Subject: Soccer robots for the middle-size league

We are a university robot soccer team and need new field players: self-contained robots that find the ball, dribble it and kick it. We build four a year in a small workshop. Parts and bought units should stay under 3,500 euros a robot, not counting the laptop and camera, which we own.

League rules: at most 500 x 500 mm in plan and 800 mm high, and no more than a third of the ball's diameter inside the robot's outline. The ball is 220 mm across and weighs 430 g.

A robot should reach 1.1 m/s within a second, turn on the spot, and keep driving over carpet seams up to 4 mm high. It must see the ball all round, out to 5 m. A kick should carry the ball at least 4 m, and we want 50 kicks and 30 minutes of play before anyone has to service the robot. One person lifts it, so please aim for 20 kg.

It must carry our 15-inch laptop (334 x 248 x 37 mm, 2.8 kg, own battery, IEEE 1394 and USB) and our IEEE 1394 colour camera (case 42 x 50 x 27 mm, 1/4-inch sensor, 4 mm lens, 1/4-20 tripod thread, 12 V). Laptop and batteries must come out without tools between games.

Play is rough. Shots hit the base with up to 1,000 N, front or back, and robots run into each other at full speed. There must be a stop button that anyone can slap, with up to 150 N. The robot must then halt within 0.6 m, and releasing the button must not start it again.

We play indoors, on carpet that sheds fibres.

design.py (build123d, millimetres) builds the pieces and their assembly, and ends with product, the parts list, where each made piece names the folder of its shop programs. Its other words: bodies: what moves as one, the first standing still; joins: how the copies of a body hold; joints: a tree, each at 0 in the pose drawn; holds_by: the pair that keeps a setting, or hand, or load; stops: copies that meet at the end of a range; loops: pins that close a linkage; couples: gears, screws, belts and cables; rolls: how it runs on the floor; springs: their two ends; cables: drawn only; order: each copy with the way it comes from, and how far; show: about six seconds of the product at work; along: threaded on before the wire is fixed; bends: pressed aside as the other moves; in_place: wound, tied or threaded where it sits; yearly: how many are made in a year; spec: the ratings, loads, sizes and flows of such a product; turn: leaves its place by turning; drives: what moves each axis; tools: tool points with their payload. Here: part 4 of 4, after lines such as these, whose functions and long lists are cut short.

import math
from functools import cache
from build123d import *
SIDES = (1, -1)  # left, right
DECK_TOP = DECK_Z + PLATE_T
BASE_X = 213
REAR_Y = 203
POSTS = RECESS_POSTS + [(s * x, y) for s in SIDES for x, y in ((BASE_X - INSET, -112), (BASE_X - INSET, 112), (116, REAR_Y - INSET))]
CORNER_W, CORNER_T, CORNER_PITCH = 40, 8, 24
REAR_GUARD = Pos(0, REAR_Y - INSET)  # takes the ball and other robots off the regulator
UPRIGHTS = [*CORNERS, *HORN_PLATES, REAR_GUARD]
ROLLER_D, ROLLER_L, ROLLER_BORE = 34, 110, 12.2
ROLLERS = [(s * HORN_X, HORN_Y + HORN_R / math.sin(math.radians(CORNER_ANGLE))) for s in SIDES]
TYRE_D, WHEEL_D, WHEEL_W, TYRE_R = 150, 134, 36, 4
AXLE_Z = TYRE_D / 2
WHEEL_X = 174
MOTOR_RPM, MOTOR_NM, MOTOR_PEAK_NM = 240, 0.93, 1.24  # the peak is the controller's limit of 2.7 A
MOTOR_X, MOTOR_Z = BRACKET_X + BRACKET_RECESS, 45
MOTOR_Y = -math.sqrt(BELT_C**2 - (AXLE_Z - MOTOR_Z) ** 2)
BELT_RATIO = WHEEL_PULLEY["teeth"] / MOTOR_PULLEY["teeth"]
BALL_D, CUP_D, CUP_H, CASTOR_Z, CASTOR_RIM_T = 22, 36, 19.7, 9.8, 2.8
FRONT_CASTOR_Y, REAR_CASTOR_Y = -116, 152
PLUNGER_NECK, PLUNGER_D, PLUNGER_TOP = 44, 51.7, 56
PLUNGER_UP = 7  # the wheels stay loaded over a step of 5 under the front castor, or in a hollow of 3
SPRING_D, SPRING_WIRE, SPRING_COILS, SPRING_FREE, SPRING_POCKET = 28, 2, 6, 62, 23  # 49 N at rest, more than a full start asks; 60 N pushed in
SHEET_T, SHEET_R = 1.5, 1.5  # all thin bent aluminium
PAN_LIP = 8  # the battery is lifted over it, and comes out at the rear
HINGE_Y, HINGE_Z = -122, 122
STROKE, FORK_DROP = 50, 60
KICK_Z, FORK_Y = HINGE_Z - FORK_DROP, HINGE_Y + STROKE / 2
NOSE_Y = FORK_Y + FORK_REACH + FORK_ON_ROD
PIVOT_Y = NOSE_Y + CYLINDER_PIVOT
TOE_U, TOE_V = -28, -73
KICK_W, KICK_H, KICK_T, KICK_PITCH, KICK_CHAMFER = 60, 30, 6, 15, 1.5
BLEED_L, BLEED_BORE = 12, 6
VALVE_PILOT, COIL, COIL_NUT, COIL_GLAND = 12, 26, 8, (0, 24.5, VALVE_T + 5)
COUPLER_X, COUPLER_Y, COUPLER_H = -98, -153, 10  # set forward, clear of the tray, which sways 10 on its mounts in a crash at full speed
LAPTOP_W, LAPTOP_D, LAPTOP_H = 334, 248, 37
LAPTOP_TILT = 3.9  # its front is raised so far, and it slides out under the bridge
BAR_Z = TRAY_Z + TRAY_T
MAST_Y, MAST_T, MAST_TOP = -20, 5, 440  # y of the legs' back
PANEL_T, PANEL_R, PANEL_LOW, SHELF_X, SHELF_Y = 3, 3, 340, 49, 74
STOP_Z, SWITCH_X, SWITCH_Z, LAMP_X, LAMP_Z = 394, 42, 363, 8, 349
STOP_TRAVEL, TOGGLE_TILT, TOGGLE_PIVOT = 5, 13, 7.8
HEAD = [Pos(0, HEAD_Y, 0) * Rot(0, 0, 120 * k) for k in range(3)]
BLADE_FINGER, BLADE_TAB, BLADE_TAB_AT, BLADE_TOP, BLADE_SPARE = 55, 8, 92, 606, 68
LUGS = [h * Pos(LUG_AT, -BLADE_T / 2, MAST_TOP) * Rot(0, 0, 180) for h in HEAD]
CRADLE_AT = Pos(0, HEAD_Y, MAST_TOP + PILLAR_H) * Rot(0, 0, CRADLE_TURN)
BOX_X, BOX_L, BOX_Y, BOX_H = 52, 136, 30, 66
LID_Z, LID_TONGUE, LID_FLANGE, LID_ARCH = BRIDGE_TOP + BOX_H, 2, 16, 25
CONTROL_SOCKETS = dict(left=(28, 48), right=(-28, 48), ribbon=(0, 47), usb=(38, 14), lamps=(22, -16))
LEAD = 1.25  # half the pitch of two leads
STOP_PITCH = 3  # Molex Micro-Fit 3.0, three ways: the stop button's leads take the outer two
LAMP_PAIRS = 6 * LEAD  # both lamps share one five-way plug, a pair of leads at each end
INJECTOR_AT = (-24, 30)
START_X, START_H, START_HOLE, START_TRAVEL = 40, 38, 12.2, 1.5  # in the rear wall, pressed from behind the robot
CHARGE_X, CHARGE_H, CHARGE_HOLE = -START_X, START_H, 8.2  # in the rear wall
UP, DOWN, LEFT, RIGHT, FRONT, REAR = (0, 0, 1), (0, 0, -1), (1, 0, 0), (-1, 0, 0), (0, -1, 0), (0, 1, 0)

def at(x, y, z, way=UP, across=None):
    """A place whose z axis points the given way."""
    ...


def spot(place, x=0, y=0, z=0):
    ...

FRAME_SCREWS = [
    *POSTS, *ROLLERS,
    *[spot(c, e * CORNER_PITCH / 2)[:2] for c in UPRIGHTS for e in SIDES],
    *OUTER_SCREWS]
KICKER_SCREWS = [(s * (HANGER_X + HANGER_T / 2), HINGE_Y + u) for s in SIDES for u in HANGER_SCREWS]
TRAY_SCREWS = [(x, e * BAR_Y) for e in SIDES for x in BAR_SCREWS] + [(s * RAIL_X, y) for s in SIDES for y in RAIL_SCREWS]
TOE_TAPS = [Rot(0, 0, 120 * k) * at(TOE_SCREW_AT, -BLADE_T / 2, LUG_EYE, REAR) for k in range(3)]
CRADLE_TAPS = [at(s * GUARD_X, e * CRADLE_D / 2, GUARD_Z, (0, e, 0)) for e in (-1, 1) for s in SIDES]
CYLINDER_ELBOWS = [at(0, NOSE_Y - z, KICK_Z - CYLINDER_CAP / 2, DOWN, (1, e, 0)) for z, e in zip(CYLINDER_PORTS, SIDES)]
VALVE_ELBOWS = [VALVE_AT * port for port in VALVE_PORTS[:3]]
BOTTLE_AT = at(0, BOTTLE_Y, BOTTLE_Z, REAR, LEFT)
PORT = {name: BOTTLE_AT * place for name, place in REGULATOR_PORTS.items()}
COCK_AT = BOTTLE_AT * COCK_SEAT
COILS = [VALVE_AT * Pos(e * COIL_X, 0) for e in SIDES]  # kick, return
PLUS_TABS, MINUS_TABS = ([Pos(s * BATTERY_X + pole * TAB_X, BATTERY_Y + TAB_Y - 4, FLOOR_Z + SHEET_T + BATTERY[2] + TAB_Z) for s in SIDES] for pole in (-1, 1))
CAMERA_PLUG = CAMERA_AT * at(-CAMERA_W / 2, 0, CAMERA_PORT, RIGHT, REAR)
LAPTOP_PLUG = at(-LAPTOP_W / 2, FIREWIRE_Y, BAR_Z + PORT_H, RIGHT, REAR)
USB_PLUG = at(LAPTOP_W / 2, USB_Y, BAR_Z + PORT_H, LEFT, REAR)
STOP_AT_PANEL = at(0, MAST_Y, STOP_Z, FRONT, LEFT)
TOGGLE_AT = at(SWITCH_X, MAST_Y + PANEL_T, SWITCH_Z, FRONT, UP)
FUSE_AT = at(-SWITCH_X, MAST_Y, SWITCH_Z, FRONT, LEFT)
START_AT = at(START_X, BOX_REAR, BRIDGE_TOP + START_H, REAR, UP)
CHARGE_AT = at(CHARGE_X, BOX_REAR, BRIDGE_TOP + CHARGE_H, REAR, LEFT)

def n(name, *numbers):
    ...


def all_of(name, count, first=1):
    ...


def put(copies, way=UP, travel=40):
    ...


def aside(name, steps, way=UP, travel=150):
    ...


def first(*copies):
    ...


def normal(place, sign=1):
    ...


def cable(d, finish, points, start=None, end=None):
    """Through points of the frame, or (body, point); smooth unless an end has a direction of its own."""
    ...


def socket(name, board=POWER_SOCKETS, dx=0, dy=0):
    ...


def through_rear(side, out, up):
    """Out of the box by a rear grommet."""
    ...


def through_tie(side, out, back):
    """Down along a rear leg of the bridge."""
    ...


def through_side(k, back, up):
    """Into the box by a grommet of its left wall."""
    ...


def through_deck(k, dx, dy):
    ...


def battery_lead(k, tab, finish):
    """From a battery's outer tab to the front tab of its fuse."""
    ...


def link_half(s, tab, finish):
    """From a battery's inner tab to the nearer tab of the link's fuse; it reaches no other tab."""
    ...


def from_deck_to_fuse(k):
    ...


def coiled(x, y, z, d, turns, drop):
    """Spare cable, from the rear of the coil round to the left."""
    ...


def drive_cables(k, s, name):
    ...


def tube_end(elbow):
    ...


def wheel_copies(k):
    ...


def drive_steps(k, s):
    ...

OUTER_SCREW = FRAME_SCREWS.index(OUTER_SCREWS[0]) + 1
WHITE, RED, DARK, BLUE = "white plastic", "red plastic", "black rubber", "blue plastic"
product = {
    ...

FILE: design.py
    "bodies": {
        "frame": ["Bottom plate-1"],
        "left wheel": wheel_copies(1), "right wheel": wheel_copies(2),
        **{f"{side} motor": [f"Motor shaft-{k}", f"Motor pulley-{k}", f"Motor pulley screw-{k}"] for k, side in ((1, "left"), (2, "right"))},
        "left roller": ["Roller-1"], "right roller": ["Roller-2"],
        "front ball": ["Front castor ball-1"], "rear ball": ["Rear castor ball-1"], "plunger": ["Plunger-1", "Rear castor-1", "Plunger screw-1"],
        "cylinder": ["Cylinder-1", *n("Air elbow", 1, 2)],
        "rod": ["Piston rod-1", "Rod nut-1", "Fork-1", "Fork pin-1", "Fork clip-1"],
        "lever": ["Kick lever-1", "Kick pin-1", "Stop pin-1", "Fork bush-1", "Kick plate-1", *all_of("Kick plate screw", 2)],
        "stop button": ["Stop button head-1"], "switch lever": ["Main switch lever-1"], "start button": ["Start button head-1"],
        "air cock": ["Air cock-1"], "bleed knob": ["Bleed knob-1"],
    },
    "joins": [
        *[[f"Bearing outer ring-{k}", f"Bearing block-{k}", "press"] for k in (1, 2, 3, 4)],
        *[[f"Tyre-{k}", f"Wheel-{k}", "glue"] for k in (1, 2)],
        *[[pin, "Kick lever-1", "press"] for pin in ("Kick pin-1", "Stop pin-1", "Fork bush-1")],
        *[[f"Hinge bush-{k}", f"Kick hanger-{k}", "press"] for k in (1, 2)],
        ["Rear castor-1", "Plunger-1", "press"],
        *[join for k in (1, 2) for join in ([f"Deck pin-{k}", f"Corner plate-{k + 2}", "press"], [f"Pillar pin-{k}", "Camera pillar-1", "press"])],
        *[[f"Chip pad-{k}", "Box-1", "glue"] for k in (1, 2, 3)],
        *[join for k in (1, 2) for join in ([f"Band liner-{k}", f"Bottle band-{k}", "glue"], [f"Band liner-{k}", "Air bottle-1", "clamp"])],
        *[[f"Post pad-{k}", "Mirror frame-1", "glue"] for k in (1, 2, 3)],
        *[[f"Head post-{k}", "Top disc-1", "glue"] for k in (1, 2, 3)],  # epoxy fills the play round each tab
        *[[f"Lid nut-{k}", "Box-1", "press"] for k in (1, 2)],
        *[[f"Cable tie-{k}", f"Bridge leg-{k + 2}", "tie"] for k in (1, 2)],
        # The straps are drawn closed; they open by hook and loop, or at the buckle that is sewn between their ends
        *[[f"Battery strap-{k}", f"Battery-{k}", "tie"] for k in (1, 2)],
        *[[f"Laptop strap-{k}", held, "tie"] for k in (1, 2) for held in ("Laptop lid-1", "Tray plate-1")],
        *[[f"Buckle-{k}", f"Laptop strap-{k}", "sew"] for k in (1, 2)],
        # Plugs and receptacles are held by their contacts' springs, and are pulled by hand
        *[[f"{pole} receptacle-{k}", f"Battery-{k}", "press"] for pole in ("Plus", "Minus") for k in (1, 2)],
        ["Laptop plug-1", "Laptop-1", "press"], ["USB plug-1", "Laptop-1", "press"], ["Camera plug-1", "Camera-1", "press"],
        *[[f"Lamp-{k}", "Panel-1", "glue"] for k in (1, 2)],
        *[[chip, "Power board-1", "solder"] for chip in ("Motor bridge-1", "Motor bridge-2", "Converter-1")],
        ["Power injector-1", "Box lid-1", "glue"],  # on hook-and-loop tape: it lifts off with its leads
    ],
    "joints": [
        *[joint for (x, y), s, side in zip(ROLLERS, SIDES, ("left", "right")) for joint in (
            {"name": f"{side} wheel", "type": "hinge", "on": "frame", "moves": f"{side} wheel", "at": (s * (WHEEL_X + WHEEL_W / 2), 0, AXLE_Z), "axis": LEFT},
            {"name": f"{side} motor", "type": "hinge", "on": "frame", "moves": f"{side} motor", "at": (s * MOTOR_X, MOTOR_Y, MOTOR_Z), "axis": LEFT},
            {"name": f"{side} roller", "type": "hinge", "on": "frame", "moves": f"{side} roller", "at": (x, y, AXLE_Z), "axis": UP})],
        # The castors' balls roll every way, and the plunger can also turn in its guide
        {"name": "front ball", "type": "hinge", "on": "frame", "moves": "front ball", "at": (0, FRONT_CASTOR_Y, BALL_D / 2), "axis": LEFT},
        {"name": "plunger", "type": "slide", "on": "frame", "moves": "plunger", "at": (0, REAR_CASTOR_Y, PLUNGER_TOP), "axis": UP, "range": [0, PLUNGER_UP]},
        {"name": "rear ball", "type": "hinge", "on": "plunger", "moves": "rear ball", "at": (0, REAR_CASTOR_Y, BALL_D / 2), "axis": LEFT},
        # Lever and cylinder swing as far as the stroke takes them: 45 and 1.3 degrees.
        {"name": "kick lever", "type": "hinge", "on": "frame", "moves": "lever", "at": (0, HINGE_Y, HINGE_Z), "axis": RIGHT},
        {"name": "cylinder swing", "type": "hinge", "on": "frame", "moves": "cylinder", "at": (0, PIVOT_Y, KICK_Z), "axis": LEFT},
        {"name": "kick", "type": "slide", "on": "cylinder", "moves": "rod", "at": (0, NOSE_Y, KICK_Z), "axis": FRONT, "range": [0, STROKE]},
        {"name": "stop button", "type": "slide", "on": "frame", "moves": "stop button", "at": spot(STOP_AT_PANEL), "axis": REAR, "range": [0, STOP_TRAVEL], "holds_by": ["Stop button head-1", "Stop button-1"]},
        {"name": "main switch", "type": "hinge", "on": "frame", "moves": "switch lever", "at": spot(TOGGLE_AT, z=TOGGLE_PIVOT), "axis": RIGHT, "range": [0, 2 * TOGGLE_TILT], "holds_by": ["Main switch lever-1", "Main switch-1"]},
        {"name": "start button", "type": "slide", "on": "frame", "moves": "start button", "at": spot(START_AT), "axis": FRONT, "range": [0, START_TRAVEL], "holds_by": ["Start button head-1", "Start button-1"]},
        {"name": "air cock", "type": "hinge", "on": "frame", "moves": "air cock", "at": spot(COCK_AT), "axis": DOWN, "range": [0, 90], "holds_by": ["Air cock-1", "Regulator-1"]},
        {"name": "bleed valve", "type": "hinge", "on": "frame", "moves": "bleed knob", "at": spot(PORT["bleed"], z=BLEED_L), "axis": RIGHT, "range": [0, 90], "holds_by": ["Bleed knob-1", "Bleed valve-1"]},
    ],
    "stops": [
        *[{"joint": "kick", "at": end, "between": ["Piston rod-1", "Cylinder-1"]} for end in (0, STROKE)],
        {"joint": "plunger", "at": PLUNGER_UP, "between": ["Plunger-1", "Plunger guide-1"]}, {"joint": "plunger", "at": 0, "between": ["Plunger-1", "Bottom plate-1"]},
        {"joint": "stop button", "at": STOP_TRAVEL, "between": ["Stop button head-1", "Stop button-1"]},
        {"joint": "start button", "at": START_TRAVEL, "between": ["Start button head-1", "Start button-1"]},
    ],
    "bends": [[f"Kick buffer-{k}", "Stop pin-1"] for k in (1, 2)],
    "loops": [{"between": ["rod", "lever"], "at": (0, FORK_Y, KICK_Z), "axis": LEFT}],
    "couples": [{"follows": f"{side} motor", "drive": f"{side} wheel", "between": [f"Motor pulley-{k}", f"Wheel pulley-{k}"], "belt": f"Belt-{k}"} for k, side in ((1, "left"), (2, "right"))],
    "springs": [{"copy": "Plunger spring-1", "from": ["frame", (0, REAR_CASTOR_Y, PLUNGER_TOP + PLUNGER_UP)], "to": ["plunger", (0, REAR_CASTOR_Y, PLUNGER_TOP - SPRING_POCKET)]}],
    "rolls": {"along": FRONT, "wheels": [["left wheel", "Tyre-1"], ["right wheel", "Tyre-2"], ["front ball", "Front castor ball-1"], ["rear ball", "Rear castor ball-1"]]},
    "drives": [
        *[{"joint": f"{side} wheel", "by": [f"Gearhead-{k}", f"Motor shaft-{k}"], "rated": round(MOTOR_NM * BELT_RATIO, 1), "peak": round(0.97 * MOTOR_PEAK_NM * BELT_RATIO, 1), "speed": 6 * MOTOR_RPM / BELT_RATIO}
          for k, side in ((1, "left"), (2, "right"))],
        {"joint": "kick", "by": ["Cylinder-1", "Piston rod-1"], "rated": 247, "peak": 295, "speed": 2000},  # drawing in and pushing out, at 6 bar
    ],
    "tools": [{"on": "Kick plate-1", "at": (0, HINGE_Y + TOE_U - KICK_T, HINGE_Z + TOE_V), "payload_kg": 0.43}],  # the ball, which is kicked and not carried
    # Supply rails:
    #   24 V, two 12.8 V 7 Ah lithium iron phosphate batteries in series, with a 15 A fuse in each pole's lead and in the link between them; 1.5 mm2 leads. The frame is tied to neither pole.
    #     They plug into the power board; from there plus goes out by a second plug, through the panel's slow 10 A fuse and the main switch, and back.
    #   Charger for lithium iron phosphate, 29.2 V, 2 A, with the switch off: from the socket in the box by a 3 A fuse and a diode on the power board, so the batteries can't feed the socket or its leads.
    #   24 V armed, 0.2 A, behind a diode against reversed leads and a 0.75 A fuse: through the stop button, then the start button or its holding relay.
    #     It feeds the coils of all relays, both coils of the valve (0.13 A), and the 33 ohm that charges the bridges' capacitors.
    #   24 V switched by the 16 A supply relay, with a 33 V clamp: both bridges (2.1 A rated, 2.7 A limit each).
    #   12 V, 1 A, from the converter behind the same diode: the camera by the power injector, and the 5 V regulator.
    #   5 V, 0.15 A, by the ribbon to the control board: controller, encoders and lamps. The laptop runs on its own battery.
    # Each motor hangs on its bridge by a changeover relay and a black 2 x 0.75 mm2 cable; each encoder reaches the controller by a grey four-core cable.
    # The stop drops the armed rail: the supply relay opens, each motor falls onto its 5.6 ohm brake resistor (0.45 m from full speed), and the valve shuts off and empties the cylinder.
    # Releasing it starts nothing: only the start button arms the rail again. The controller reads both rails. It clears its speed loops and the kick at a stop,
    # closes the relays 0.3 s after arming and only on a new command, and not at all if the switched rail has stayed up (a welded contact).
    # It drops them after 200 ms without a command, and under 21 V.
    # The laptop reads the camera by IEEE 1394, and commands the controller by USB.
    # Every lead of the panel ends in a keyed plug on a board, and has a loop that lets the plug be lifted well over the box's rim.
    "cables": [
        *drive_cables(0, 1, "left"), *drive_cables(1, -1, "right"),
        # batteries: the series link by its fuse; each outer pole by its fuse to the power board
        link_half(1, PLUS_TABS[0], RED), link_half(-1, MINUS_TABS[1], DARK), battery_lead(0, PLUS_TABS[1], RED), battery_lead(1, MINUS_TABS[0], DARK),
        cable(3, DARK, [socket("battery", dx=-2.5), (0, 86, 262), (11, 81, 272), (23, 84, 275), *through_rear(1, 3, 3), (32, 140, 268), *through_tie(1, 5.5, 1.7), (66, 161, 153), *through_deck(2, 0, 3), *from_deck_to_fuse(1)], UP, UP),
        cable(3, RED, [socket("battery", dx=2.5), (0, 89, 266), (-12, 82, 276), (-22, 85, 277), *through_rear(-1, 3, 3), (-32, 140, 268), *through_tie(-1, 5.5, 0), (-66, 158, 153), *through_deck(3, 0, 0), *from_deck_to_fuse(0)], UP, UP),
        # panel: from its plug to the fuse, on to the main switch, and back
        cable(3, RED, [spot(FUSE_AT, -3, 0, -41), (-36, 40, 360), (-6, 46, 356), (18, 44, 334), (34, 50, 306), (62, 58, 306), (73, 68, 293), *through_side(1, 0.5, 3), (30, 74, 285), (14, 85, 280), socket("panel", dx=-2.75)], REAR, DOWN),
        cable(3, RED, [spot(FUSE_AT, 3, 0, -41), (-30, 32, 361), (0, 35, 358), (32, 28, 362), spot(TOGGLE_AT, 0, 0, -28)], REAR, FRONT),
        cable(3, RED, [spot(TOGGLE_AT, -9.5, 0, -28), (38, 26, 346), (26, 32, 330), (34, 44, 308), (52, 56, 322), (72, 68, 312), (75, 72, 291), *through_side(1, 4, 1), (41, 73, 281), (22, 90, 286), (12, 92, 271), socket("panel", dx=2.75)], REAR, DOWN),
        # charge socket and start button, each on its own plug
        *[cable(2, colour, [spot(CHARGE_AT, 0, e * 2.5, -17), (CHARGE_X + 2, 69, 265 - e * 2.5), (-29, 64, 266 - e * 2.5), (-20, 71, 266 - e * 2.5), (-21, 82 - e * 1.5, 260 - e * 2), socket("charger", dx=1, dy=-e * 1.5)], FRONT, DOWN) for e, colour in ((1, RED), (-1, DARK))],
        *[cable(1.5, WHITE, [spot(START_AT, 0, e * 2.5, -23), (START_X - 3 + e * 2, 66 - e, 266), (28, 62 - e, 270), (20, 61 - e, 264), (28, 61 - e, 257), (38, 62 - e, 255), socket("start", dy=-e)], FRONT, DOWN) for e in SIDES],
        # stop button, out and back, on the only three-way latching plug in the box
        *[cable(2, RED, [spot(STOP_AT_PANEL, 0, e * 17, -39), *bend, (4 - 2 * e, 20, 342), (22 - 2 * e, 24, 314), (44, 34 - 2 * e, 302), (66, 50 - 2 * e, 298), (70, 63 - e, 287), *through_side(1, -3.5 - e / 2, e * 1.5), (22, 67 - e, 280 + e), (2 - e * STOP_PITCH, 69, 272),
                         socket("stop", dx=-e * STOP_PITCH, dy=1)], (0, 0, e), DOWN) for e, bend in ((1, [(0, 28, 420), (0, 34, 400)]), (-1, []))],
        # lamps: both on the only five-way plug in the box
        *[cable(1.2, colour, [(s * LAMP_X + dx, MAST_Y + PANEL_T + 5, LAMP_Z), (s * LAMP_X + dx + 3, -2, 342), (30 + s * 2.5 + dx, 6, 314), (62, 16 + s * 1.5 + dx / 2, 304), (70, 28, 291 + s * 1.5 + dx / 2), *through_side(0, -3, s * 1.5 + dx * 0.6),
                              (33, 22, 286 + s * 1.5 + dx * 0.6), (24 + s * 3 + dx, 2, 287), (22 + s * 4 + dx, -11, 285), socket("lamps", CONTROL_SOCKETS, s * LAMP_PAIRS / 2 + dx)], REAR, DOWN) for s in SIDES for dx, colour in ((LEAD, WHITE), (-LEAD, DARK))],
        # valve: three cores to the kick coil's plug, two of them on to the return coil's
        cable(3, DARK, [socket("valve"), (13, 74, 262), (23, 82, 269), *through_rear(1, 3, -3), (31, 136, 258), *through_tie(1, 5.5, -1.7), (66, 156, 153), *through_deck(2, 0, -3), (84, 154, 125), (112, 153, 123), (123, 164, 88),
                        spot(COILS[0], *COIL_GLAND)], UP, DOWN),
        cable(3, DARK, [spot(COILS[0] * Pos(-3, 0), *COIL_GLAND), (130, 158, 54), (142, 128, 50), (140, 84, 50), (129, 56, 54), spot(COILS[1], *COIL_GLAND)], UP, DOWN),
        # 12 V to the injector; ribbon between the boards
        cable(2.5, DARK, [(INJECTOR_AT[0] + 5, INJECTOR_AT[1] + 22, LID_Z + 6), (-12, 68, 298), (20, 82, 298), (60, 84, 298), (70, 76, 284), *through_side(1, 1, -3), (20, 72, 275), (-8, 73, 268), socket("camera")], REAR, DOWN),
        cable(1, "grey plastic", [socket("ribbon"), (0, 60, 276), (0, 54, 285), socket("ribbon", CONTROL_SOCKETS)], UP, DOWN),
        # IEEE 1394: camera to injector with its spare length coiled, injector to laptop
        cable(5, WHITE, [spot(CAMERA_PLUG, z=24), (-56, 64, 462), (-76, 88, 428), (-86, 86, 397), (-72, 70, 372), (-44, 76, 350), *coiled(-14, 56, 338, 92, 2, 9),
                         (-44, 80, 314), (-28, 74, 306), (INJECTOR_AT[0] - 3, INJECTOR_AT[1] + 22, LID_Z + 9)], normal(CAMERA_PLUG), FRONT),
        cable(5, WHITE, [(INJECTOR_AT[0], INJECTOR_AT[1] - 22, LID_Z + 9), (-26, -6, 316), (-22, 8, 342), (-22, 48, 378), (-42, 62, 398), (-92, 52, 382), (-124, 52, 350), (-98, 46, 300), (-66, 46, 258), (-72, 52, 238),
                         (-124, 64, 234), (-178, 74, 242), (-216, 40, 242), (-226, -10, 220), (-230, -60, 194), (-218, -92, 183), spot(LAPTOP_PLUG, z=28)], FRONT, LEFT),
        # USB: laptop to control board
        cable(4, WHITE, [spot(USB_PLUG, z=28), (218, 16, 200), (232, 10, 238), (222, 8, 256), (204, 12, 244), (172, 22, 232), (136, 27, 230), (104, 31, 233), (84, 34, 252), (74, 35, 273), *through_side(0, 2.5, 0), (32, 35, 280), (20, 29, 280), (19, 17, 281), (29, 12, 283),
                         socket("usb", CONTROL_SOCKETS)], LEFT, DOWN),
        # air: fill hose, regulator to valve, valve to both ends of the cylinder; all clear of the batteries' way out
        cable(4, DARK, [(COUPLER_X, COUPLER_Y + 22, DECK_TOP + COUPLER_H), (-102, -60, 148), (-96, 0, 141), (-70, 55, 126), (-42, 80, 123), (-36, 100, 116), (-33, 120, 111), tube_end(PORT["fill"])], REAR, REAR),
        cable(6, BLUE, [tube_end(PORT["outlet"]), (34, 132, 110), (38, 101, 119), (62, 88, 124), (110, 88, 125), (158, 99, 108), (174, 108, 72), tube_end(VALVE_ELBOWS[2])], FRONT, DOWN),
        cable(6, BLUE, [tube_end(VALVE_ELBOWS[1]), (121, 112, 86), (117, 86, 113), (96, 73, 124), (54, 70, 123), (34, 67, 113), (32, 63, 86), (31, 58, 56), ("cylinder", tube_end(CYLINDER_ELBOWS[1]))], UP, (-1, 1, 0)),
        cable(6, BLUE, [tube_end(VALVE_ELBOWS[0]), (120.5, 92, 86), (115, 66, 115), (94, 50, 124), (54, 40, 123), (34, 30, 115), (32, 22, 92), (31, 14, 56), ("cylinder", tube_end(CYLINDER_ELBOWS[0]))], UP, (-1, -1, 0)),
    ],
    # Screws in tapped metal, and the heat sink's nuts, get medium thread-locking compound, which "joins" leaves out
    "order": [
        first("Bottom plate-1"),
        put("Castor shim-1", DOWN), put(["Front castor-1", "Front castor ball-1"], DOWN), put(all_of("Castor screw", 3), DOWN), put(all_of("Castor nut", 3)),
        put("Plunger-1"), put(["Rear castor-1", "Rear castor ball-1"], DOWN), put("Plunger screw-1", REAR, 15), put("Plunger spring-1"), put("Plunger guide-1", UP, 60), put(all_of("Guide screw", 3), DOWN),
        put(all_of("Battery tray", 2)), put(all_of("Battery tray screw", 4)),
        *aside("valve", [first("Valve-1", *all_of("Valve coil", 2)), put(n("Air elbow", 3, 4), RIGHT), put(all_of("Silencer", 2), LEFT), put("Air elbow-5", LEFT)]), put(all_of("Valve screw", 2)),
        *drive_steps(1, 1), *drive_steps(2, -1),
        *aside("kicker", [
            first("Cylinder-1", "Piston rod-1"), put(n("Air elbow", 1, 2), DOWN), put("Rod nut-1", FRONT), put("Fork-1", FRONT),
            put("Cylinder bracket-1", DOWN, 60), put("Pivot pin-1", LEFT), put("Pivot clip-1", FRONT, 15)]),
        put(all_of("Bottom screw", 4, len(FRAME_SCREWS) + 1), DOWN),
        put([*all_of("Post", len(POSTS)), *all_of("Corner plate", len(UPRIGHTS)), *all_of("Roller pin", 2)], UP, 130), put(all_of("Bottom screw", OUTER_SCREW - 1), DOWN),
        put(all_of("Deck pin", 2)), put(all_of("Post screw", 4), FRONT),
        put(all_of("Roller washer", 2), UP, 130), put(all_of("Roller", 2), UP, 130), put(all_of("Roller clip", 2), FRONT, 20),
        *aside("deck", [
            first("Deck-1"), put(all_of("Deck grommet", 4)), put(all_of("Bridge leg", 4)), put(all_of("Leg screw", 4), DOWN), put(all_of("Rubber mount", 4)),
            put(all_of("Mount washer", 4), DOWN), put(all_of("Mount screw", 4), DOWN),
            put("Coupler bracket-1"), put(all_of("Coupler screw", 2)), put("Fill coupler-1", FRONT), put("Coupler nut-1", REAR),
            put(all_of("Battery fuse", 2), DOWN), put(all_of("Fuse screw", 4), DOWN),
            *aside("bottle", [
                first("Air bottle-1"), put("Bottle collar-1", REAR), put("Battery fuse-3", REAR), put(n("Fuse screw", 5, 6), REAR), put(["Regulator-1", "Air cock-1"], REAR),
                *[put(copies, normal(PORT[name])) for name, copies in dict(outlet="Air elbow-6", fill="Fill valve-1", bleed=["Bleed valve-1", "Bleed knob-1"], relief="Relief valve-1", gauge="Gauge-1").items()]], DOWN, 70),
            put(all_of("Deck screw", 2, len(FRAME_SCREWS + KICKER_SCREWS) + 1)),
            *[step for k in (1, 2) for step in aside(f"band {k}", [first(f"Bottle band-{k}"), put(f"Band liner-{k}")], DOWN, 60)],
            put(all_of("Band washer", 4), DOWN), put(all_of("Band screw", 4), DOWN),
            *aside("lever", [
                first("Kick lever-1"), put(["Kick pin-1", "Fork bush-1"], LEFT, 60), put("Stop pin-1", LEFT, 60), put("Kick plate-1", FRONT), put(all_of("Kick plate screw", 2), FRONT),
                *[step for k, s in zip((1, 2), SIDES) for step in aside(f"hanger {k}", [first(f"Kick hanger-{k}"), put(f"Hinge bush-{k}", (-s, 0, 0)), put(f"Kick buffer-{k}", REAR, 15)], (s, 0, 0), 40)]], FRONT, 80),
            put(all_of("Deck screw", 4, len(FRAME_SCREWS) + 1))]),
        # The deck comes down on its two pins, with the lever hanging from it; the fork is then pinned through the ball recess.
        put(all_of("Deck screw", len(FRAME_SCREWS))), put(all_of("Block washer", 4, 5)), put(all_of("Block screw", 4, 5)),
        put("Fork pin-1", LEFT), put("Fork clip-1", FRONT, 15),
        {"group": "tray", "steps": [
            first("Tray plate-1"), put(all_of("Tray bar", 2)), put(all_of("Tray rail", 2)), put(all_of("Tray screw", len(TRAY_SCREWS)), DOWN),
            *[step for k in (1, 2) for step in aside(f"tray corner {k}", [first(f"Tray corner-{k}"), put(f"Tray buffer-{k}", FRONT), put(f"Buffer nut-{k}", REAR)], FRONT, 40)],
            put(all_of("Tray corner screw", 4), FRONT)]},
        {"put": ["@tray"], "path": [(0, 0, 14), (0, -320, 0)]},
        put(all_of("Mount washer", 4, 5)), put(all_of("Tray bolt", 4)),
        *aside("bridge", [
            first("Bridge-1"), *aside("box", [first("Box-1"), put(all_of("Lid nut", 2), FRONT, 15)], UP, 40), put(all_of("Low standoff", 6), UP, 70), put(all_of("Box screw", 6), DOWN), put(all_of("Chip pad", 3), REAR, 15),
            *aside("power board", [first("Power board-1"), put([*all_of("Motor bridge", 2), "Converter-1"])], UP, 70),
            put(all_of("Board screw", 2), UP, 60), put(all_of("Chip bush", 3), REAR, 15), put("Heat sink-1", FRONT), put(all_of("Sink spacer", 3), FRONT), put(all_of("Sink screw", 3), FRONT), put(all_of("Sink nut", 3), REAR, 15),
            put(all_of("High standoff", 4), UP, 60), put("Control board-1"), put(all_of("Board screw", 4, 3)),
            put("Charge socket-1", REAR), put("Charge socket nut-1", FRONT, 20), put(["Start button-1", "Start button head-1"], REAR), put("Start button nut-1", FRONT, 25),
            put(all_of("Mast foot", 2)), put(all_of("Foot screw", 4)), put(all_of("Mast leg", 2), FRONT), put(all_of("Mast screw", 8), FRONT)]),
        put(all_of("Bridge screw", 4)),
        *aside("panel", [
            first("Panel-1"), *aside("pillar", [first("Camera pillar-1"), put(all_of("Pillar pin", 2))], UP, 40), put(all_of("Pillar screw", 3), DOWN),
            put(all_of("Head lug", 3)), put(all_of("Lug screw", 3)), put(all_of("Lug washer", 3), DOWN), put(all_of("Lug nut", 3), DOWN),
            *aside("head", [
                first("Mirror frame-1"), put("Mirror-1", DOWN), put("Mirror washer-1"), put("Mirror screw-1"), put(all_of("Head standoff", 3)), put(all_of("Disc screw", 3), DOWN), put(all_of("Post pad", 3)),
                *[put(f"Head post-{k}", normal(h * at(0, 0, 0, LEFT)), 90) for k, h in enumerate(HEAD, 1)], put("Top disc-1"), put(all_of("Disc screw", 3, 4))], UP, 40),
            *[step for k, lug in enumerate(LUGS, 1) for way in [normal(lug * at(0, 0, 0, REAR))] for step in (put(f"Head post screw-{k}", way, 15), put(f"Head post nut-{k}", [-v for v in way], 8))],
            *[put(f"Toe screw-{k}", normal(tap), 15) for k, tap in enumerate(TOE_TAPS, 1)],
            {"group": "camera", "steps": [
                first("Camera cradle-1"), put(["Camera-1", "Camera lens-1"]), put("Camera plug-1", normal(CAMERA_PLUG)),
                *[step for k in (1, 2) for way in [normal(CRADLE_AT * CRADLE_TAPS[2 * k - 1])] for step in (put(f"Camera guard-{k}", way), put(all_of("Guard screw", 2, 2 * k - 1), way))]]},
            {"put": ["@camera"], "path": [(0, 0, 5), (-150, 0, 0)]}, put("Camera screw-1", DOWN),
            put(["Stop button-1", "Stop button head-1"], FRONT), put("Stop button nut-1", REAR), put("Stop contacts-1", REAR),
            {"put": ["Main switch-1", "Main switch lever-1"], "path": [(0, 12.5, 0), (0, 25, 4.5)]}, {"put": ["Switch nut-1"], "path": [(0, -10.5, 0), (0, -25, -4.5)]},
            put("Fuse holder-1", FRONT, 50), put("Switch nut-2", REAR, 50), put(all_of("Lamp", 2), REAR)], REAR, 120),
        put(all_of("Panel screw", 4), FRONT), *[{"put": all_of("Panel nut", 2, k), "path": [(0, 8, 0), (s * 80, 0, 0)]} for k, s in zip((1, 3), SIDES)],
        # With the box still open, all leads are laid into its slits and plugged in; the grommets go round them, and the lid comes last.
        put(n("Box grommet", 1, 2), REAR, 15), put(n("Box grommet", 3, 4), LEFT, 15), put("Box lid-1", REAR, BOX_L + 10), put(all_of("Lid screw", 2), REAR), put("Power injector-1", UP, 20),
        {"put": all_of("Cable tie", 2), "in_place": "tied"},
        # Batteries and laptop go into the finished robot, and come out again, without tools; receptacles and straps are worked from the open rear.
        {"put": all_of("Battery", 2), "path": [(0, 0, PAN_LIP - SHEET_T + 0.5), (0, 240, 0)]}, {"put": all_of("Battery strap", 2), "in_place": "threaded"},
        put([*all_of("Plus receptacle", 2), *all_of("Minus receptacle", 2)], REAR, 20),
        {"put": ["Laptop underside-1", "Laptop-1", "Laptop lid-1"], "turn": {"at": (0, LAPTOP_D / 2 - 4, BAR_Z), "axis": RIGHT, "angle": LAPTOP_TILT}, "path": [spot(Rot(-LAPTOP_TILT, 0, 0), y=-300)]},
        {"put": all_of("Laptop strap", 2), "in_place": "threaded"}, put(all_of("Buckle", 2), UP, 10),
        put("Laptop plug-1", RIGHT), put("USB plug-1", LEFT),
    ],
    "show": [
        {"move": {"roll": 500}, "seconds": 2}, {"move": {"kick": STROKE}, "seconds": 0.3}, {"move": {"kick": 0}, "seconds": 0.7},
        {"move": {"roll": 0}, "seconds": 2}, {"move": {"kick": STROKE}, "seconds": 0.3}, {"move": {"kick": 0}, "seconds": 0.7},
    ],
    "spec": {"grams": 20000, "volts": 24, "size": [2 * BASE_X, REAR_Y - ROLLERS[0][1] + ROLLER_D / 2, BLADE_TOP],
             "work": [{"drive": "kick", "by": "fluid", "out": "kick lever", "travel": 45, "newtons": 12000, "rated": 295}],
             "flows": [{"of": "air", "bar": 6, "in": spot(BOTTLE_AT, z=-10), "out": tube_end(PORT["outlet"]), "open": {"air cock": 0}, "shut": {"air cock": 90}, "bore": 3}],
             # The ball against the kick; a slap on the stop button; a push on the head that just tips the robot; a shot on the rear guard.
             "loads": [{"on": "Kick plate-1", "newtons": 280, "way": REAR}, {"on": "Panel-1", "newtons": 150, "way": REAR, "at": spot(STOP_AT_PANEL, 0, 16)},
                       {"on": "Top disc-1", "newtons": 50, "way": REAR}, {"on": f"Corner plate-{len(UPRIGHTS)}", "newtons": 1000, "way": FRONT, "at": spot(REAR_GUARD, 0, CORNER_T / 2, 110)}]},
}
